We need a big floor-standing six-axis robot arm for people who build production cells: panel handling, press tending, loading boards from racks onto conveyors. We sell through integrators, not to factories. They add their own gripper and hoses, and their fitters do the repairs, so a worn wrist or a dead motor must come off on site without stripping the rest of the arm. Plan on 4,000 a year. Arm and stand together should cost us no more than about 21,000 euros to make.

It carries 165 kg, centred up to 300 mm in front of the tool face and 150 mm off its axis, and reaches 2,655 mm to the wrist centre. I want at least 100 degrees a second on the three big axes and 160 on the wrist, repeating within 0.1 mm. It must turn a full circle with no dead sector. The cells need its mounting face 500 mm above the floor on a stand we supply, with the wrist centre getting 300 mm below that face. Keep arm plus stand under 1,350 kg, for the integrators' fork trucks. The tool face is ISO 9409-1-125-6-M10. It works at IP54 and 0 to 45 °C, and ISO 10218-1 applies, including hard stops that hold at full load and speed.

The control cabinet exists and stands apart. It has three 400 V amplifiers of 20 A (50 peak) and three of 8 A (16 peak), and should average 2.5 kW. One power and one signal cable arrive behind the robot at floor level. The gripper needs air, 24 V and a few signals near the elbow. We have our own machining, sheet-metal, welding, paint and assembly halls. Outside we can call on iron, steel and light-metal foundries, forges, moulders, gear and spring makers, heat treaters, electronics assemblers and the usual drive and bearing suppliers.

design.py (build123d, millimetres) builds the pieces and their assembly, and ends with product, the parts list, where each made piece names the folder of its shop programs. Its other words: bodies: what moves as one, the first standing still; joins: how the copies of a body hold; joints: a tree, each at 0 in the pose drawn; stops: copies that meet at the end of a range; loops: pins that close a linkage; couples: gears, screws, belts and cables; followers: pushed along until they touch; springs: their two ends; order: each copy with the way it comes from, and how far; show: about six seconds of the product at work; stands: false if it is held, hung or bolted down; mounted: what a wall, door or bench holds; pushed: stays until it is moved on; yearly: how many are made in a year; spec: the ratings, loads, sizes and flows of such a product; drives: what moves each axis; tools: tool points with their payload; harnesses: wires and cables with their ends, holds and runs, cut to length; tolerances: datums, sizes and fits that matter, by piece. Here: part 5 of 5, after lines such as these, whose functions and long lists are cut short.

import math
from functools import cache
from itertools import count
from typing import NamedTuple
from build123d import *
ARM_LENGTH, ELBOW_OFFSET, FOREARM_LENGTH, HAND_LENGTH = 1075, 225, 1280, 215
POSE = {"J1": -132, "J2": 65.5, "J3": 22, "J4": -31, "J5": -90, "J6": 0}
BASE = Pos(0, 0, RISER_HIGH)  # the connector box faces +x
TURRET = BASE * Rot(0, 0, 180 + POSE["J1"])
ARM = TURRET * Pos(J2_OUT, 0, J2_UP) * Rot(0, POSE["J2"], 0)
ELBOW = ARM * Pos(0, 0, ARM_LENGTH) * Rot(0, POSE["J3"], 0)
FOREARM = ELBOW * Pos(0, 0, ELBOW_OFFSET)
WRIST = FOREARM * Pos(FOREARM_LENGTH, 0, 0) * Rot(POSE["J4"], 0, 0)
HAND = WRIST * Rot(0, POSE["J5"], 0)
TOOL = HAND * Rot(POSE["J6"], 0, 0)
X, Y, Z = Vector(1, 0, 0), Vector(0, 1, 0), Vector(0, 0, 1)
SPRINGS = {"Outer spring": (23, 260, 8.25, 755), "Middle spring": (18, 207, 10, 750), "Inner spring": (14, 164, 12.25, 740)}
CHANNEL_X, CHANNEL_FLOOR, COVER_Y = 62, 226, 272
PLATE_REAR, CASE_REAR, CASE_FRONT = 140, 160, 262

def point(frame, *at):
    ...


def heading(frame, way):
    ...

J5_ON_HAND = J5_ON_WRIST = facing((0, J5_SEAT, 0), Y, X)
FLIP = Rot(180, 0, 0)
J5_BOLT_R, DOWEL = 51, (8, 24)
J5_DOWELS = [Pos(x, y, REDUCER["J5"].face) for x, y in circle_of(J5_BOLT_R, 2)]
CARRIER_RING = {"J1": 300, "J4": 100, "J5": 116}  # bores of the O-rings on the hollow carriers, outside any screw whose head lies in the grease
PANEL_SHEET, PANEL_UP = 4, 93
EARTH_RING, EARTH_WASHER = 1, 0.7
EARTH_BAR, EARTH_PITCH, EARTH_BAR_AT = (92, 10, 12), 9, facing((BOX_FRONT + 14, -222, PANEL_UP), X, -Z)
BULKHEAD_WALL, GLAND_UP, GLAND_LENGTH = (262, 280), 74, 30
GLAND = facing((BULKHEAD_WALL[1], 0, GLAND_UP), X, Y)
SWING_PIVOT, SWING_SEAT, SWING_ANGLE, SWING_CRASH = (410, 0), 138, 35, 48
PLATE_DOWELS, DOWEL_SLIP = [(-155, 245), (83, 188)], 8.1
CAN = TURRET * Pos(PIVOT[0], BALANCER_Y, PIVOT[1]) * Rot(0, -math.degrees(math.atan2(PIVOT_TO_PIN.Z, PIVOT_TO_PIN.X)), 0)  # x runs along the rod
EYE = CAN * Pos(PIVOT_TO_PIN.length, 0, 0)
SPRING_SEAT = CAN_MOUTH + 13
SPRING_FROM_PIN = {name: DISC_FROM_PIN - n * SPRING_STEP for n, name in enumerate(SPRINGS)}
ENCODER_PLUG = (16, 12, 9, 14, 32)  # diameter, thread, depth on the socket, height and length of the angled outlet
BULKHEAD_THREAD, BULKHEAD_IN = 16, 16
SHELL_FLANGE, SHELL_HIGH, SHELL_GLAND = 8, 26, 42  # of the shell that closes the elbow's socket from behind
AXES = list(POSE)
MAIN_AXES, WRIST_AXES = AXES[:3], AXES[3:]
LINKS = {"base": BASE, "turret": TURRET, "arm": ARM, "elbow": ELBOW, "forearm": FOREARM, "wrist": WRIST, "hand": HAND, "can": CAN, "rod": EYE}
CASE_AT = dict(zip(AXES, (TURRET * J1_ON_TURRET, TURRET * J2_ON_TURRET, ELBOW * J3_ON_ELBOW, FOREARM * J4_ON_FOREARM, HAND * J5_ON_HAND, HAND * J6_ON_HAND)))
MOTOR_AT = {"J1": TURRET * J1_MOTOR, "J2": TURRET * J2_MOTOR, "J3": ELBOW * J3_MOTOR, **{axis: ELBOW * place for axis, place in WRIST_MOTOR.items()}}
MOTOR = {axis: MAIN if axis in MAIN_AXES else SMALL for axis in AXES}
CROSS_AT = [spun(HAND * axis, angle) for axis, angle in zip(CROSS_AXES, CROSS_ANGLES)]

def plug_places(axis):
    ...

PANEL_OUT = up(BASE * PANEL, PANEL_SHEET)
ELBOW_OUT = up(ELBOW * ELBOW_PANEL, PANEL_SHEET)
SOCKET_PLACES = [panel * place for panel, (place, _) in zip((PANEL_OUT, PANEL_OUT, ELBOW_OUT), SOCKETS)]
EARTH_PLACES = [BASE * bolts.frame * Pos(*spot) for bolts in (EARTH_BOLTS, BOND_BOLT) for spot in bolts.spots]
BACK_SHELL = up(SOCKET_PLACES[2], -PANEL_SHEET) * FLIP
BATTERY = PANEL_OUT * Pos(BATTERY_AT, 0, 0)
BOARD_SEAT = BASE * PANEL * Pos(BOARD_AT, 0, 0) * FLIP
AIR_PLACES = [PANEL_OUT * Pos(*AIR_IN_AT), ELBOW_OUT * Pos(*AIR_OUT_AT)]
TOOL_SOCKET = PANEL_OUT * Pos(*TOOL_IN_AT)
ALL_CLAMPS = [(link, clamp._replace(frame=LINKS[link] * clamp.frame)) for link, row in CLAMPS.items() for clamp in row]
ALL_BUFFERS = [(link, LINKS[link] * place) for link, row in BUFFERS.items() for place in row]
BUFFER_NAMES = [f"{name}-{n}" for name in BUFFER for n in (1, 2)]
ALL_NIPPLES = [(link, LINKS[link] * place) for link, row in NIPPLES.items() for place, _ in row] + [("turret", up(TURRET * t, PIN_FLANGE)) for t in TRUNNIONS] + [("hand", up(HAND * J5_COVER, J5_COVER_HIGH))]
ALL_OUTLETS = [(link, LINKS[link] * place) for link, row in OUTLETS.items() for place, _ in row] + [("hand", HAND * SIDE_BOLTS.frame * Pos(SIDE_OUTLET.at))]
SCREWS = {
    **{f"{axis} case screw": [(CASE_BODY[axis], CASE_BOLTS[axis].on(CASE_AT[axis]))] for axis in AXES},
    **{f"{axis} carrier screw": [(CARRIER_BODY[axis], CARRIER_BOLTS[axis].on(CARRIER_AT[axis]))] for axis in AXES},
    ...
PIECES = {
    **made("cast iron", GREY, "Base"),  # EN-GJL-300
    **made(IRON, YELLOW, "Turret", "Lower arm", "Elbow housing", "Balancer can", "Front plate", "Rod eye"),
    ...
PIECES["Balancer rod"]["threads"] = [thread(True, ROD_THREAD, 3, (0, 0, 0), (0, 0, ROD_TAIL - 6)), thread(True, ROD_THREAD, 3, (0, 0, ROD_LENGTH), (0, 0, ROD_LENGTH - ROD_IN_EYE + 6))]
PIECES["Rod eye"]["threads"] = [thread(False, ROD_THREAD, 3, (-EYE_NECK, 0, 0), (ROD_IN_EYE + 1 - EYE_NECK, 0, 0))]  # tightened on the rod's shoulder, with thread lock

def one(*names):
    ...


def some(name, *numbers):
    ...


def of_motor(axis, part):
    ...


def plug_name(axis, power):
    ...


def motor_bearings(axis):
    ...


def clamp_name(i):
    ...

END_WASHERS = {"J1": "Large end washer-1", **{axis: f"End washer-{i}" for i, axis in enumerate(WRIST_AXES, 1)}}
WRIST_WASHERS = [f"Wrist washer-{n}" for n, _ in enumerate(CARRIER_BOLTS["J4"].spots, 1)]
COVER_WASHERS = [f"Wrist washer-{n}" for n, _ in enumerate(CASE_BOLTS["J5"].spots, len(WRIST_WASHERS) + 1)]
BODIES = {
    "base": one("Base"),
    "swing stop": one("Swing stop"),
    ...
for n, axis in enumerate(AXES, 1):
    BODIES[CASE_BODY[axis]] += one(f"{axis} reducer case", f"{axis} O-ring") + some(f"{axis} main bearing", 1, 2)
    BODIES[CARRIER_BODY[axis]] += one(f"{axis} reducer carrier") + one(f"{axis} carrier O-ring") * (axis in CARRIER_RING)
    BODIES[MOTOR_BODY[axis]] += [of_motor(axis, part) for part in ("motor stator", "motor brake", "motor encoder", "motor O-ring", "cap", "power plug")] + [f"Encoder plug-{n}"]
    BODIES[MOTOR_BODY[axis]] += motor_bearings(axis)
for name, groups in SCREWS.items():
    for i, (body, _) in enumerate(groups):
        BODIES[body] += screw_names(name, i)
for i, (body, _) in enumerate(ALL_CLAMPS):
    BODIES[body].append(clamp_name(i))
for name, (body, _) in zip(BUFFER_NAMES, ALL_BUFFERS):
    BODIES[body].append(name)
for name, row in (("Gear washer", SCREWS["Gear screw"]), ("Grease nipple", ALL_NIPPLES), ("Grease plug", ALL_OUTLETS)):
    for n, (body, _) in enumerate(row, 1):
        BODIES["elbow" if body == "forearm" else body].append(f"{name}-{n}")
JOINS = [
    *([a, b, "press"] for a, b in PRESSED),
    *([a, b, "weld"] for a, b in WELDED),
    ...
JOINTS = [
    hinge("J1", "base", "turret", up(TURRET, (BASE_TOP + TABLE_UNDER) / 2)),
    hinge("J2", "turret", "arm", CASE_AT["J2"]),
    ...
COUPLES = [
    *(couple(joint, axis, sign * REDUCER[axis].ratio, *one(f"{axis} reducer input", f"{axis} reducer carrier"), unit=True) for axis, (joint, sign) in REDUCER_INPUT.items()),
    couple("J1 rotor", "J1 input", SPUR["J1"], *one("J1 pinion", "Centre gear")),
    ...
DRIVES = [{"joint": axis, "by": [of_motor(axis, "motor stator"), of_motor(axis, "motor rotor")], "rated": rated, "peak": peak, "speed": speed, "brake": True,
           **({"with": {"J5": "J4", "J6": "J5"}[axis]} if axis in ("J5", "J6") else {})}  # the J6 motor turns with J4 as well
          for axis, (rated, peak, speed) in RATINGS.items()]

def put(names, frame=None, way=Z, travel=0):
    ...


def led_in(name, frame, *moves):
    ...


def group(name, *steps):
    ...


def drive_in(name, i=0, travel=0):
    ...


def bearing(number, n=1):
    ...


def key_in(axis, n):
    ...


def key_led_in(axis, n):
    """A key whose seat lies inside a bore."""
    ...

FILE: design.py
def reducer_group(axis, *more):
    parts = one(f"{axis} reducer case", f"{axis} reducer carrier") + some(f"{axis} main bearing", 1, 2) + ([] if axis in ("J2", "J3") else one(f"{axis} reducer input"))
    seals = [put(f"{axis} O-ring-1", CASE_AT[axis], Z if axis == "J5" else -Z, 120)] + [put(f"{axis} carrier O-ring-1", CASE_AT[axis], Z, 60)] * (axis in CARRIER_RING)
    return group(f"{axis} reducer", put(parts), *seals, *more)


def motor_steps(axis):
    at, n = MOTOR_AT[axis], AXES.index(axis)
    gear_steps = [put(f"{axis} pinion-1", at, Z, 100), put(END_WASHERS[axis], at, Z, 40)] if axis in END_WASHERS else [put(f"{axis} reducer input-1", at, Z, 100)]
    return [group(f"{axis} motor", put([of_motor(axis, f"motor {part}") for part in ("stator", "rotor", "brake", "encoder")] + motor_bearings(axis)),
                  put(of_motor(axis, "cap"), at, -Z, 80), drive_in("Cap screw", n), put(of_motor(axis, "motor O-ring"), at, Z, 100), *gear_steps, drive_in(f"{axis} end screw")),
            put(f"@{axis} motor", at, -Z, 450), drive_in("Main motor screw" if axis in MAIN_AXES else "Wrist motor screw", n % 3, 400)]


def gear_screw_steps(i):
    return [put(f"Gear washer-{i + 1}", SCREWS["Gear screw"][i][1].frame, Z, 40), drive_in("Gear screw", i)]


def cross_shaft_steps(n):
    """All pressing is done on the bench, with the shaft's far end backed."""
    at = CROSS_AT[n - 1]
    return [group(f"cross shaft {n}", put(f"Cross shaft-{n}"), put(bearing("6003", 2 * n - 1), at, -Z, 50), put(f"Cartridge-{n}", at, Z, 100), put(bearing("6003", 2 * n), at, Z, 50),
                  put(f"Small shim-{n + 1}", at, -Z, 40), key_in("J6", 2 * n + 1), key_in("J6", 2 * n + 2), put(f"Small mitre gear-{n + 1}", at, -Z, 40), *gear_screw_steps(2 * n - 1)),
            put(f"@cross shaft {n}", at, Z, 130), drive_in("Cartridge screw", n - 1)]


def clamp_steps(*numbers):
    return [step for i in numbers for step in (put(clamp_name(i), ALL_CLAMPS[i][1].frame, Z, 300), drive_in("Clamp screw", i))]


def buffer_steps(*numbers):
    return [step for i in numbers for step in (put(BUFFER_NAMES[i], ALL_BUFFERS[i][1], Z, 200), drive_in("Buffer screw", i))]


ORDER = [
    put(some("Riser foot", 1, 2, 3, 4)), put(some("Riser leg", 1, 2, 3, 4), BASE, Z, 50), put(some("Short rail", 1, 2) + some("Long rail", 1, 2), BASE, Z, 200), put(some("Riser pad", 1, 2, 3, 4), BASE, Z, 50),
    group("base", put("Base-1"), put("Base cover-1", BASE, -Z, 30), drive_in("Cover screw", 3)),
    put("@base", BASE, Z, 50), put(some("Anchor washer", *range(1, 9)), BASE, Z, 200), drive_in("Anchor screw"),
    put("Trunk gland-1", BASE, X, 220), drive_in("Gland screw", travel=220), put(some("Earth lock washer", 1, 2), BASE, X, 150), drive_in("Earth screw"), drive_in("Blanking screw"),
    put("Earth bar-1", BASE, X, 150), drive_in("Earth bar screw"),
    put("Swing stop-1", BASE, Z, 40), put("Shoulder screw-1", BASE, Z, 80), put(some("Crush tube", 1, 2), BASE, Z, 40), *(drive_in("Crush tube screw", i) for i in (0, 1)), put("Cable pipe-1", BASE, Z, 80),
    reducer_group("J1"), put("@J1 reducer", BASE, Z, 300), drive_in("J1 carrier screw"), put("Index plate-1", BASE, Z, 150), drive_in("Index screw"),
    put("Centre gear-1", BASE, Z, 150), put(bearing("6824"), BASE, Z, 100), put("Snap ring-1", BASE, Z, 100),
    group("turret", put("Turret-1"), put("Warning label-1", TURRET, -Y, 60), put("Pipe seal-1", BASE, -Z, 120), put("Stop dog-1", BASE, -Z, 30), drive_in("Dog screw"), *clamp_steps(0, 1, 2)),
    put("@turret", BASE, Z, 200), drive_in("J1 case screw"), led_in("Pipe cap-1", TURRET, (0, 0, 14), (0, 120, 0), (0, 0, 600)),
    *motor_steps("J1"),
    reducer_group("J2"), put("@J2 reducer", TURRET, Y, 450), drive_in("J2 case screw"),
    group("lower arm", put("Lower arm-1"), *clamp_steps(3, 4), *buffer_steps(0, 1, 2, 3)), put("@lower arm", TURRET, Y, 450), drive_in("J2 carrier screw"),
    *motor_steps("J2"),
    reducer_group("J3"),
    group("elbow", put("Elbow housing-1"), *clamp_steps(5, 6), put("@J3 reducer", ELBOW, Y, 100), drive_in("J3 case screw")), put("@elbow", ELBOW, -Y, 300), drive_in("J3 carrier screw"),
    *motor_steps("J3"),
    # forearm
    group("J4 shaft", put("J4 tube-1"), put(bearing("6911"), FOREARM, -X, 60), key_in("J4", 1)), put("@J4 shaft", FOREARM, X, 150),
    put("Forearm-1", FOREARM, X, 820), drive_in("Forearm screw", travel=450), put("Tube seal-1", FOREARM, X, 100), key_led_in("J4", 2),
    put("J4 wheel-1", FOREARM, -X, 450),  # the press bears on the tube's front end, which still stands free
    reducer_group("J4"), put("@J4 reducer", FOREARM, X, 80), drive_in("J4 case screw"),
    # the two inner shafts get their wheels on the bench, and go in from behind
    group("steady", put("Steady bush-1"), put("Steady O-ring-1", FOREARM, -X, 30), put("Steady O-ring-2", FOREARM, X, 30)),
    group("J6 shaft", put("J6 shaft-1"), put(bearing("6803"), FOREARM, X, 450), put("@steady", FOREARM, X, 450), put(bearing("6803", 2), FOREARM, X, 450),
          put(bearing("6903"), FOREARM, -X, 50), key_in("J6", 1), put("J6 wheel-1", FOREARM, -X, 40), key_in("Muff", 1)),
    group("J5 shaft", put("J5 tube-1"), put(bearing("6908"), FOREARM, -X, 50), key_in("J5", 1), put("J5 wheel-1", FOREARM, -X, 40), put("@J6 shaft", FOREARM, -X, 1000)),
    put("@J5 shaft", FOREARM, -X, 1350), key_led_in("J5", 2),
    # wrist
    group("stub shaft", put("J6 stub shaft-1"), put(bearing("6903", 3), FOREARM, -X, 50), key_in("Muff", 2), put("J6 muff-1", FOREARM, -X, 50)),
    group("quill", put("J5 quill-1"), put(bearing("6208"), FOREARM, X, 110), put("Mitre spacer-1", FOREARM, X, 90), put("Large shim-1", FOREARM, X, 50), key_in("J5", 4), put("Large mitre gear-1", FOREARM, X, 50),
          put(bearing("6208", 2), FOREARM, -X, 50), key_in("J5", 3), put("J5 muff-1", FOREARM, -X, 40),
          put("@stub shaft", FOREARM, -X, 220), put(bearing("6903", 2), FOREARM, X, 50), put("Small shim-1", FOREARM, X, 40), key_led_in("J6", 2), put("Small mitre gear-1", FOREARM, X, 40), *gear_screw_steps(0)),
    group("wrist", put("Wrist body-1"), put("@quill", FOREARM, -X, 250), put("Quill shim-1", FOREARM, -X, 60), put("Bearing spacer-1", FOREARM, -X, 60),
          put(bearing("6911", 2), WRIST, Y, 60), put("Pivot seal-1", WRIST, Y, 50)),
    put("@wrist", FOREARM, X, 80), put(WRIST_WASHERS, FOREARM, X, 320), drive_in("J4 carrier screw", travel=320), *buffer_steps(4, 5),
    put("Wrist fork-1", HAND, X, 250), put(some("Dowel", 3, 4), WRIST, -Y, 120),
    reducer_group("J5", put("J5 O-ring-2", HAND, -Y, 40), put("Large shim-2", HAND, Y, 60), key_led_in("J5", 5), put("Large mitre gear-2", HAND, Y, 60)),
    put("@J5 reducer", HAND, -Y, 120), drive_in("J5 carrier screw"), put("J5 cover-1", HAND, -Y, 50), put(COVER_WASHERS, HAND, -Y, 50), drive_in("J5 case screw"),
    *cross_shaft_steps(1), *cross_shaft_steps(2), put("Side gear-1", HAND, Y, 50), put("Side gear-2", HAND, Y, 50), *gear_screw_steps(2), *gear_screw_steps(4),  # the side gears slide on by hand
    put("Side cover-1", HAND, Y, 30), drive_in("Side cover screw"),
    reducer_group("J6", put("Small shim-4", HAND, -X, 50), key_in("J6", 7), put("Small mitre gear-4", HAND, -X, 50), *gear_screw_steps(5)),
    put("@J6 reducer", HAND, X, 80), drive_in("J6 case screw"), put("Tool flange-1", HAND, X, 30), drive_in("J6 carrier screw"),
    # gear case behind the elbow
    put(some("Dowel", 1, 2), FOREARM, -X, 400), led_in("Motor plate-1", FOREARM, (-16, 0, 0), (0, 0, 300)), drive_in("Plate screw"),
    *motor_steps("J4"), *motor_steps("J5"), *motor_steps("J6"),
    led_in("Sleeve half-1", FOREARM, (20, 0, 0), (0, 250, 0)), put("Sleeve half-2", FOREARM, -Y, 150), *(drive_in("Sleeve screw", i) for i in range(4)),
    # balancer, closed in a press; two jacking bolts hold its rod out until the pins are in, and then make way for the cover
    group("rod eye", put("Rod eye-1"), put(bearing("NA6908"), CAN, Y, 80)),
    group("spring pack", put("Front plate-1"), put("Rod guide-1", CAN, X, 150), put("Rod wiper-1", CAN, X, 30), put("Balancer rod-1", CAN, X, 400), put("@rod eye", CAN, X, 60),
          *(put(spring, CAN, -X, 350) for spring in one(*SPRINGS)), put("Spring disc-1", CAN, -X, 100), put("Rod nut-1", CAN, -X, 60)),
    group("balancer", put("Balancer can-1"), put("Trunnion bush-1", CAN, -Y, 60), put("Trunnion bush-2", CAN, Y, 60), put("@spring pack", CAN, X, 350), drive_in("Can screw")),
    put("@balancer", CAN, Z, 500), put("Trunnion pin-1", CAN, -Y, 130), put("Trunnion pin-2", CAN, Y, 130), put("Rod pin-1", CAN, Y, 220), *(drive_in("Pin screw", i) for i in range(3)),
    put("Eye spacer-1", CAN, -Y, 450), put("Large end washer-2", CAN, -Y, 450), drive_in("Pin end screw", travel=450), put("Can cover-1", CAN, -X, 30), drive_in("Can cover screw"),
    # the harness with its plugs, then the panels and covers over it
    *({"put": [plug_name(axis, power)], "path": [heading(plug_places(axis)[not power], Z) * 40, heading(MOTOR_AT[axis], -Z) * 250]} for axis in AXES for power in (False, True)),
    group("connector panel", put("Connector panel-1"),
          put(one("Power socket", "Power insert"), PANEL_OUT, Z, 40), drive_in("Socket screw", 0), put(one("Panel socket", "Socket insert"), PANEL_OUT, Z, 60), drive_in("Socket screw", 1),
          put("Earth lock washer-3", PANEL_OUT, -Z, 30), drive_in("Panel earth screw"),
          put("Spigot O-ring-1", PANEL_OUT, Z, 40), put("Battery case-1", PANEL_OUT, Z, 40), drive_in("Socket screw", 2), put(one("Air coupling", "Tool socket"), PANEL_OUT, Z, 100), put(some("Bulkhead nut", 1, 3), PANEL_OUT, -Z, 40),
          put(some("Standoff", 1, 2, 3, 4), BOARD_SEAT, Z, 30), put("Junction board-1", BOARD_SEAT, Z, 30), drive_in("Board screw")),
    put("Panel gasket-1", PANEL_OUT, Z, 30), put("@connector panel", PANEL_OUT, Z, 80), drive_in("Panel screw"),
    group("elbow panel", put("Elbow panel-1"), put("Air coupling-2", ELBOW_OUT, Z, 40), put("Bulkhead nut-2", ELBOW_OUT, -Z, 40),
          put(["Panel socket-2", "Socket insert-2"], ELBOW_OUT, Z, 60), put("Back shell-1", ELBOW_OUT, -Z, 40), drive_in("Shell screw")),
    put("@elbow panel", ELBOW_OUT, Z, 200), drive_in("Cover screw", 2),
    put("Cable guard-1", TURRET, Y, 40), drive_in("Cover screw", 0), put("Arm cover-1", ARM, Y, 100), drive_in("Cover screw", 1),
    put(some("Cell", 1, 2, 3, 4), PANEL_OUT, Z, 90), put("Lid gasket-1", PANEL_OUT, Z, 30), put("Battery lid-1", PANEL_OUT, Z, 30), drive_in("Lid screw"), put(one("Power hood", "Hood"), PANEL_OUT, Z, 100),
    *(put(f"Grease nipple-{n}", place, Z, 60) for n, (_, place) in enumerate(ALL_NIPPLES, 1)),
    *(put(f"Grease plug-{n}", place, Z, 30) for n, (_, place) in enumerate(ALL_OUTLETS, 1)),
]


# ================================================================ wiring
# The cabinet, which is left out, feeds the robot through the two hoods; its stop button cuts the amplifiers and closes the brakes.
# Motors: 400 V from six amplifiers, at 1.5 N m an ampere (350 V induced at 3,850 rpm). J1 to J3 take 20 A (50 peak) by 6 mm2 cores, 70 A contacts and M40 plugs;
# J4 to J6 take 8 A (16 peak) by 1.5 mm2 cores, 16 A contacts and M23 plugs. That takes nine of the ten 70 A pins, and with the brakes 21 of the 28 of 16 A.
# The jackets end inside the connector box. Each cable's screen is clamped in its plug's shell, and goes to the earth bar in one ferrule with its earth core.
# Brakes: 90 V DC, 0.4 A each, from the cabinet's brake outputs, on two cores of the same cables.
# Encoders: 5 V, 0.3 A each, and a serial pair, from the signal socket to the junction board and on by screened cables; four D cells (6 V) keep their counts.
# Each encoder changes over to the cells by itself when its 5 V fails; the cabinet reads their voltage on BAT_SENSE and warns before they are flat.
# The signal screens end on pins of their own, which the board's standoffs earth to the panel.
# Earth: the power socket's leading PE contact goes to the earth bar; from there a core of each power cable goes to its motor's frame and a lead to the base, and another from the base to the panel.
# Each winding's thermistor reports through its encoder, and the amplifier trips on overload. A 200 mA fuse on the board guards the cells.
# Tool: 24 V, 1 A and four signals by a screened cable, and air by a 10 mm hose, from the connector panel to the elbow's panel.
ENCODER_NETS = ["{}_D+", "{}_D-", "GND", "+5V", "GND", "VBAT", "SCREEN"]
SIGNAL_ROWS = [("BAT_SENSE", "SCREEN")] + [(f"{axis}_D+", f"{axis}_D-") for axis in AXES] + [("GND", "GND"), ("+5V", "+5V")]
SIGNAL_NETS = [row[column] for column in (0, 1) for row in SIGNAL_ROWS]


def plug_end(axis, power):
    place, (_, _, _, high, reach) = plug_places(axis)[not power], MOTOR[axis].plug if power else ENCODER_PLUG
    return {"on": of_motor(axis, "motor stator" if power else "motor encoder"), "drawn": plug_name(axis, power),
            "by": f"M{MOTOR[axis].plug[1]}" if power else "M12 8", "at": point(place, reach, 0, high), "out": heading(place, X), "keyed": "by its length and label"}


def end(on, by, frame, z, **more):
    return {"on": on, "by": by, "at": point(frame, 0, 0, z), "out": heading(frame, -Z), "row": heading(frame, Y), **more}


def insert_end(n):
    socket, insert, amps = (f"Panel socket-{n - 1}", f"Socket insert-{n - 1}", 10) if n > 1 else ("Power socket-1", "Power insert-1", 70)
    return end(socket, "heavy-duty", SOCKET_PLACES[n - 1], -8, drawn=insert, amps=amps, keyed="by coding pins")


def earth_end(screw, n, out):
    return {"on": screw, "by": "ring M6", "at": point(EARTH_PLACES[n], 0, 0, EARTH_WASHER), "out": out, "row": heading(EARTH_PLACES[n], Z)}


def board_end(n):
    return {"board": "Junction board-1", "ref": f"J{n}", "keyed": "by its label"}


def breakout(link, at, way):
    return {"body": link, "at": point(LINKS[link], *at), "along": heading(LINKS[link], way)}


def way(frame, *spots):
    return [point(frame, *spot) for spot in spots]


def covered(cover, *via):
    return {"via": list(via), "cover": cover}


TORSION = "robot cable for 360 degrees a metre"


def power_cores(axis):
    """Net, colour, mm2 and amps, in the order of the motor plug's pins."""
    size, brake, amps = (6, 1, 20) if axis in MAIN_AXES else (1.5, 0.5, 8)
    return [(f"{axis}_U", "black", size, amps), (f"{axis}_V", "brown", size, amps), ("PE", "green-yellow", size, 0),
            (f"{axis}_BRAKE+", "red", brake, 0.4), (f"{axis}_BRAKE-", "blue", brake, 0.4), (f"{axis}_W", "grey", size, amps)]


def power_cable(n, axis):
    cores = power_cores(axis)
    return {"kind": f"4x{cores[0][2]}+2x{cores[3][2]} screened {TORSION}, 600 V", "d": 14 if axis in MAIN_AXES else 9.5, "from": "jackets", "to": f"P{n}",
            "cores": [[net, f"{n}{pin}", str(pin), f"{colour} {size} mm2", amps] for pin, (net, colour, size, amps) in enumerate(cores, 1)]}


def power_tails():
    """The cores beyond the jackets' ends: the earths to their bar, the thick phases to the power insert's pins 1 to 9, and the others to its pins from 11 on."""
    thick, thin = count(1), count(11)
    return [[net, f"jackets.{n}{pin}", f"bar.{n}" if net == "PE" else f"power.{next(thick if amps > 16 else thin)}", f"{size} mm2 {colour} flex 600 V", amps]
            for n, axis in enumerate(AXES, 1) for pin, (net, colour, size, amps) in enumerate(power_cores(axis), 1)]


def signal_cable(start, finish, nets, amps):
    cores = zip(nets, ("white", "brown", "green 0.34 mm2", "yellow 0.34 mm2", "grey", "pink", "black"), amps)  # the seventh is the screen's drain wire, in a sleeve
    return {"kind": f"2x2x0.2+2x0.34 twisted-pair screened {TORSION}", "d": 6.1, "from": start, "to": finish, "cores": [[net, str(pin), str(pin), colour, load] for pin, (net, colour, load) in enumerate(cores, 1)]}


HOLDS = ("niche", "floor", "shoulder", "arm low", "arm high", "horn", "gear case")
HARNESSES = [
    {"name": "Robot harness", "after": "Wrist power plug-3",
     "ends": {"earth": earth_end("Earth screw-1", 0, Z),
              "bar": {"on": "Earth bar-1", "by": "ferrule", "at": point(BASE * EARTH_BAR_AT, 0, 0, EARTH_BAR[2]), "out": X, "row": Z, "pitch": EARTH_PITCH},
              "jackets": {"by": "strip", "at": point(BASE, 385, -80, 72), "along": Y},
              "tool out": end("Back shell-1", "lead", BACK_SHELL * FLIP, -SHELL_GLAND),
              "power": insert_end(1), "tool in": end("Tool socket-1", "solder", TOOL_SOCKET, -BULKHEAD_IN, pitch=2),
              **{name: end(f"Air coupling-{n}", "fitting", AIR_PLACES[n - 1], -BULKHEAD_IN) for n, name in enumerate(("air in", "air out"), 1)},
              **{f"{kind}{n}": plug_end(axis, kind == "P") for n, axis in enumerate(AXES, 1) for kind in "PE"}, **{f"B{n}": board_end(n) for n in range(1, 7)}},
     "holds": {**{name: {"by": clamp_name(i), "at": point(clamp.frame, 0, 0, clamp.high / 2), "along": heading(clamp.frame, X)} for i, (name, (_, clamp)) in enumerate(zip(HOLDS, ALL_CLAMPS))},
               "base": {"by": "Trunk gland-1", "at": point(BASE * GLAND, 0, 0, GLAND_LENGTH / 2), "along": -X},
               "board fan": breakout("base", (378, 105, 80), (-0.3, -1, -0.2)), "wall": breakout("turret", (-215, -72, 575), (-0.4, 0, -1)), "J2 fork": breakout("turret", (135, -225, 545), (0.3, -1, -0.3)),
               "outlets": breakout("elbow", (290, -35, 62), (-1, -0.3, -0.5)), "J3 fork": breakout("elbow", (128, -200, -30), (0, 0, -1)), "J6 fork": breakout("elbow", (-95, -70, 160), (0, 1, 0.2))},
     "runs": [["power", 145, "jackets"], ["bar", 170, "jackets"], ["bar", 80, "earth"], covered("ties", "jackets", 137, "base"), ["tool in", 220, "base"], ["air in", 205, "base"],
              *([f"B{n}", 120, "board fan"] for n in range(1, 7)), covered("ties", "board fan", 155, "base"),
              # J1 twists the loose cables over the 520 mm that stand upright between the bend and the clamp: 355 degrees a metre at the ends of its range
              covered("braid", "base", 855, *way(BASE, (130, 0, 48), (10, 0, 130)), *way(TURRET, (0, 0, 260), (3, -12, 400)), "niche"),
              covered("ties", "niche", 370, *way(TURRET, (-20, -72, 700), (-90, -80, 715), (-170, -74, 665)), "wall"),
              ["wall", 280, *way(TURRET, (-240, -115, 495), (-200, -185, 490)), "P1"], ["wall", 340, *way(TURRET, (-220, -95, 510), (-165, -115, 520), (-148, -125, 595)), "E1"],
              covered("ties", "niche", 375, *way(TURRET, (35, -75, 695), (85, -125, 675), (110, -170, 595)), "J2 fork"), ["J2 fork", 160, "P2"], ["J2 fork", 210, "E2"],
              covered("ties", "wall", 635, *way(TURRET, (-270, -72, 455), (-335, -30, 385), (-310, 55, 368), (-220, 155, 368)), "floor"),
              covered("ties", "floor", 260, "shoulder"), covered("grey sleeve", "shoulder", 645, *way(TURRET, (320, 315, 545)), "arm low"),
              covered("ties", "arm low", 698, *way(ARM, (CHANNEL_X, 248, 430), (CHANNEL_X, 248, 570), (CHANNEL_X, 248, 710)), "arm high"),
              covered("grey sleeve", "arm high", 940, *way(ARM, (CHANNEL_X, 370, 1080)), *way(ELBOW, (170, 420, 150), (340, 280, 140)), "horn"),
              ["horn", 195, *way(ELBOW, (355, 10, 105)), "outlets"], ["outlets", 115, "tool out"], ["outlets", 230, *way(ELBOW, (185, -35, 0)), "air out"],
              covered("ties", "horn", 390, *way(ELBOW, (350, -20, 112), (295, -140, 125)), "gear case"),
              covered("ties", "gear case", 235, *way(ELBOW, (135, -198, 110)), "J3 fork"), ["J3 fork", 176, *way(ELBOW, (126, -190, -108)), "P3"], ["J3 fork", 145, "E3"],
              ["gear case", 135, "P4"], ["gear case", 230, *way(ELBOW, (50, -186, 214)), "E4"], ["gear case", 205, "P5"], ["gear case", 240, *way(ELBOW, (60, -186, 222)), "E5"],
              covered("ties", "gear case", 410, *way(ELBOW, (90, -195, 115), (-15, -195, 112), (-85, -140, 135)), "J6 fork"), ["J6 fork", 148, "P6"], ["J6 fork", 142, "E6"]],
     "wires": [["PE", "power.PE", "bar.7", "6 mm2 green-yellow flex"], ["PE", "bar.8", "earth.1", "6 mm2 green-yellow flex"], *power_tails()],
     "cables": [*(power_cable(n, axis) for n, axis in enumerate(AXES, 1)),
                *(signal_cable(f"B{n}", f"E{n}", [net.format(axis) for net in ENCODER_NETS], (0.02, 0.02, 0.15, 0.3, 0.15, 0.001, 0)) for n, axis in enumerate(AXES, 1)),
                signal_cable("tool in", "tool out", ("TOOL_IN1", "TOOL_IN2", "TOOL_0V", "TOOL_24V", "TOOL_OUT1", "TOOL_OUT2"), (0.02, 0.02, 1, 1, 0.2, 0.2)),
                {"kind": "yellow PU hose 10x7", "d": 10, "from": "air in", "to": "air out"}]},
    {"name": "Signal lead", "after": "Junction board-1", "ends": {"socket": insert_end(2), "board": board_end(7)},
     "runs": [["socket", 265, *way(BASE, (405, -35, PANEL_UP), (400, 95, PANEL_UP)), "board"]],
     "cables": [{"kind": "9x2x0.25 twisted-pair screened cable", "d": 7.5, "from": "socket", "to": "board",
                 "cores": [[net, str(pin), str(pin), *{"+5V": ("red", 0.9), "GND": ("blue", 0.9), "SCREEN": ("black", 0)}.get(net, ("white" if pin <= len(SIGNAL_ROWS) else "brown", 0.02))]
                           for pin, net in enumerate(SIGNAL_NETS, 1)]}]},
    {"name": "Panel earth lead", "after": "Earth screw-2", "ends": {"base": earth_end("Earth screw-2", 1, Y), "panel": earth_end("Panel earth screw-1", 2, -Z)},
     "runs": [["base", 170, "panel"]], "wires": [["PE", "base.1", "panel.1", "6 mm2 green-yellow"]]},
    {"name": "Battery lead", "after": "Junction board-1", "ends": {"case": end("Battery case-1", "lead", BATTERY, -8, pitch=4), "board": board_end(8)},
     "runs": [covered("twisted", "case", 115, *way(BASE, (428, 105, 72)), "board")],
     "wires": [["BAT+", "case.1", "board.1", "AWG24 red", 0.01], ["GND", "case.2", "board.2", "AWG24 black", 0.01]]},
]


# ================================================================ product
def to(seconds, **angles):
    return {"move": {axis: angle - POSE[axis] for axis, angle in angles.items()}, "seconds": seconds}


product = {
    "name": "Six-axis industrial robot arm, 165 kg payload",
    "yearly": 4000,
    "pieces": PIECES,
    "bodies": BODIES,
    "joins": JOINS,
    "joints": JOINTS,
    "loops": [{"between": ["rod", "arm"], "at": EYE.position, "axis": heading(EYE, Y)}],
    "couples": COUPLES,
    "followers": [{"joint": "swing stop", "between": one("Swing stop", "Stop dog"), "pushed": True}],
    "stops": [{"joint": "swing stop", "at": side * SWING_ANGLE, "between": ["Swing stop-1", f"Crush tube-{n}"]} for n, side in enumerate((-1, 1), 1)],
    "springs": [{"copy": f"{name}-1", "from": ["can", point(CAN, SPRING_SEAT, 0, 0)], "to": ["rod", point(EYE, -x, 0, 0)]} for name, x in SPRING_FROM_PIN.items()],
    "drives": DRIVES,
    "tools": [{"on": "Tool flange-1", "at": point(TOOL, HAND_LENGTH, 0, 0), "payload_kg": 165}],  # the user's gripper and its hoses are left off
    "harnesses": HARNESSES,
    "tolerances": {"Elbow housing": {"features": [{"at": (CASE_REAR + 5, y, z), "d": 8, "position": 0.04} for y, z in PLATE_DOWELS]},
                   "Motor plate": {"features": [{"at": (x, y, 10), "d": DOWEL_SLIP, "position": 0.04} for x, y in PLATE_DOWELS]},
                   "Wrist body": {"features": [{"at": (J5_ON_WRIST * place).position + Y * 5, "d": DOWEL[0], "position": 0.02} for place in J5_DOWELS]}},
    "order": ORDER,
    "show": [to(2, J2=10, J3=15, J4=0, J5=-25), to(1.8, J1=-10, J2=-12, J3=-10, J4=90, J5=40, J6=90), to(1.8, J2=35, J3=10, J4=0, J5=45, J6=180),
             to(1.4, J1=-70, J2=15, J3=15, J5=-20, J6=90), to(2, **POSE)],
    "stands": False,
    "mounted": some("Riser foot", 1, 2, 3, 4),  # each by four M16 floor anchors
    "spec": {"grams": 1332000, "volts": 400, "watts": 2500, "ip": 54, "celsius": [0, 45], "mates": [["Tool flange-1", "PCD 125"]]},
}
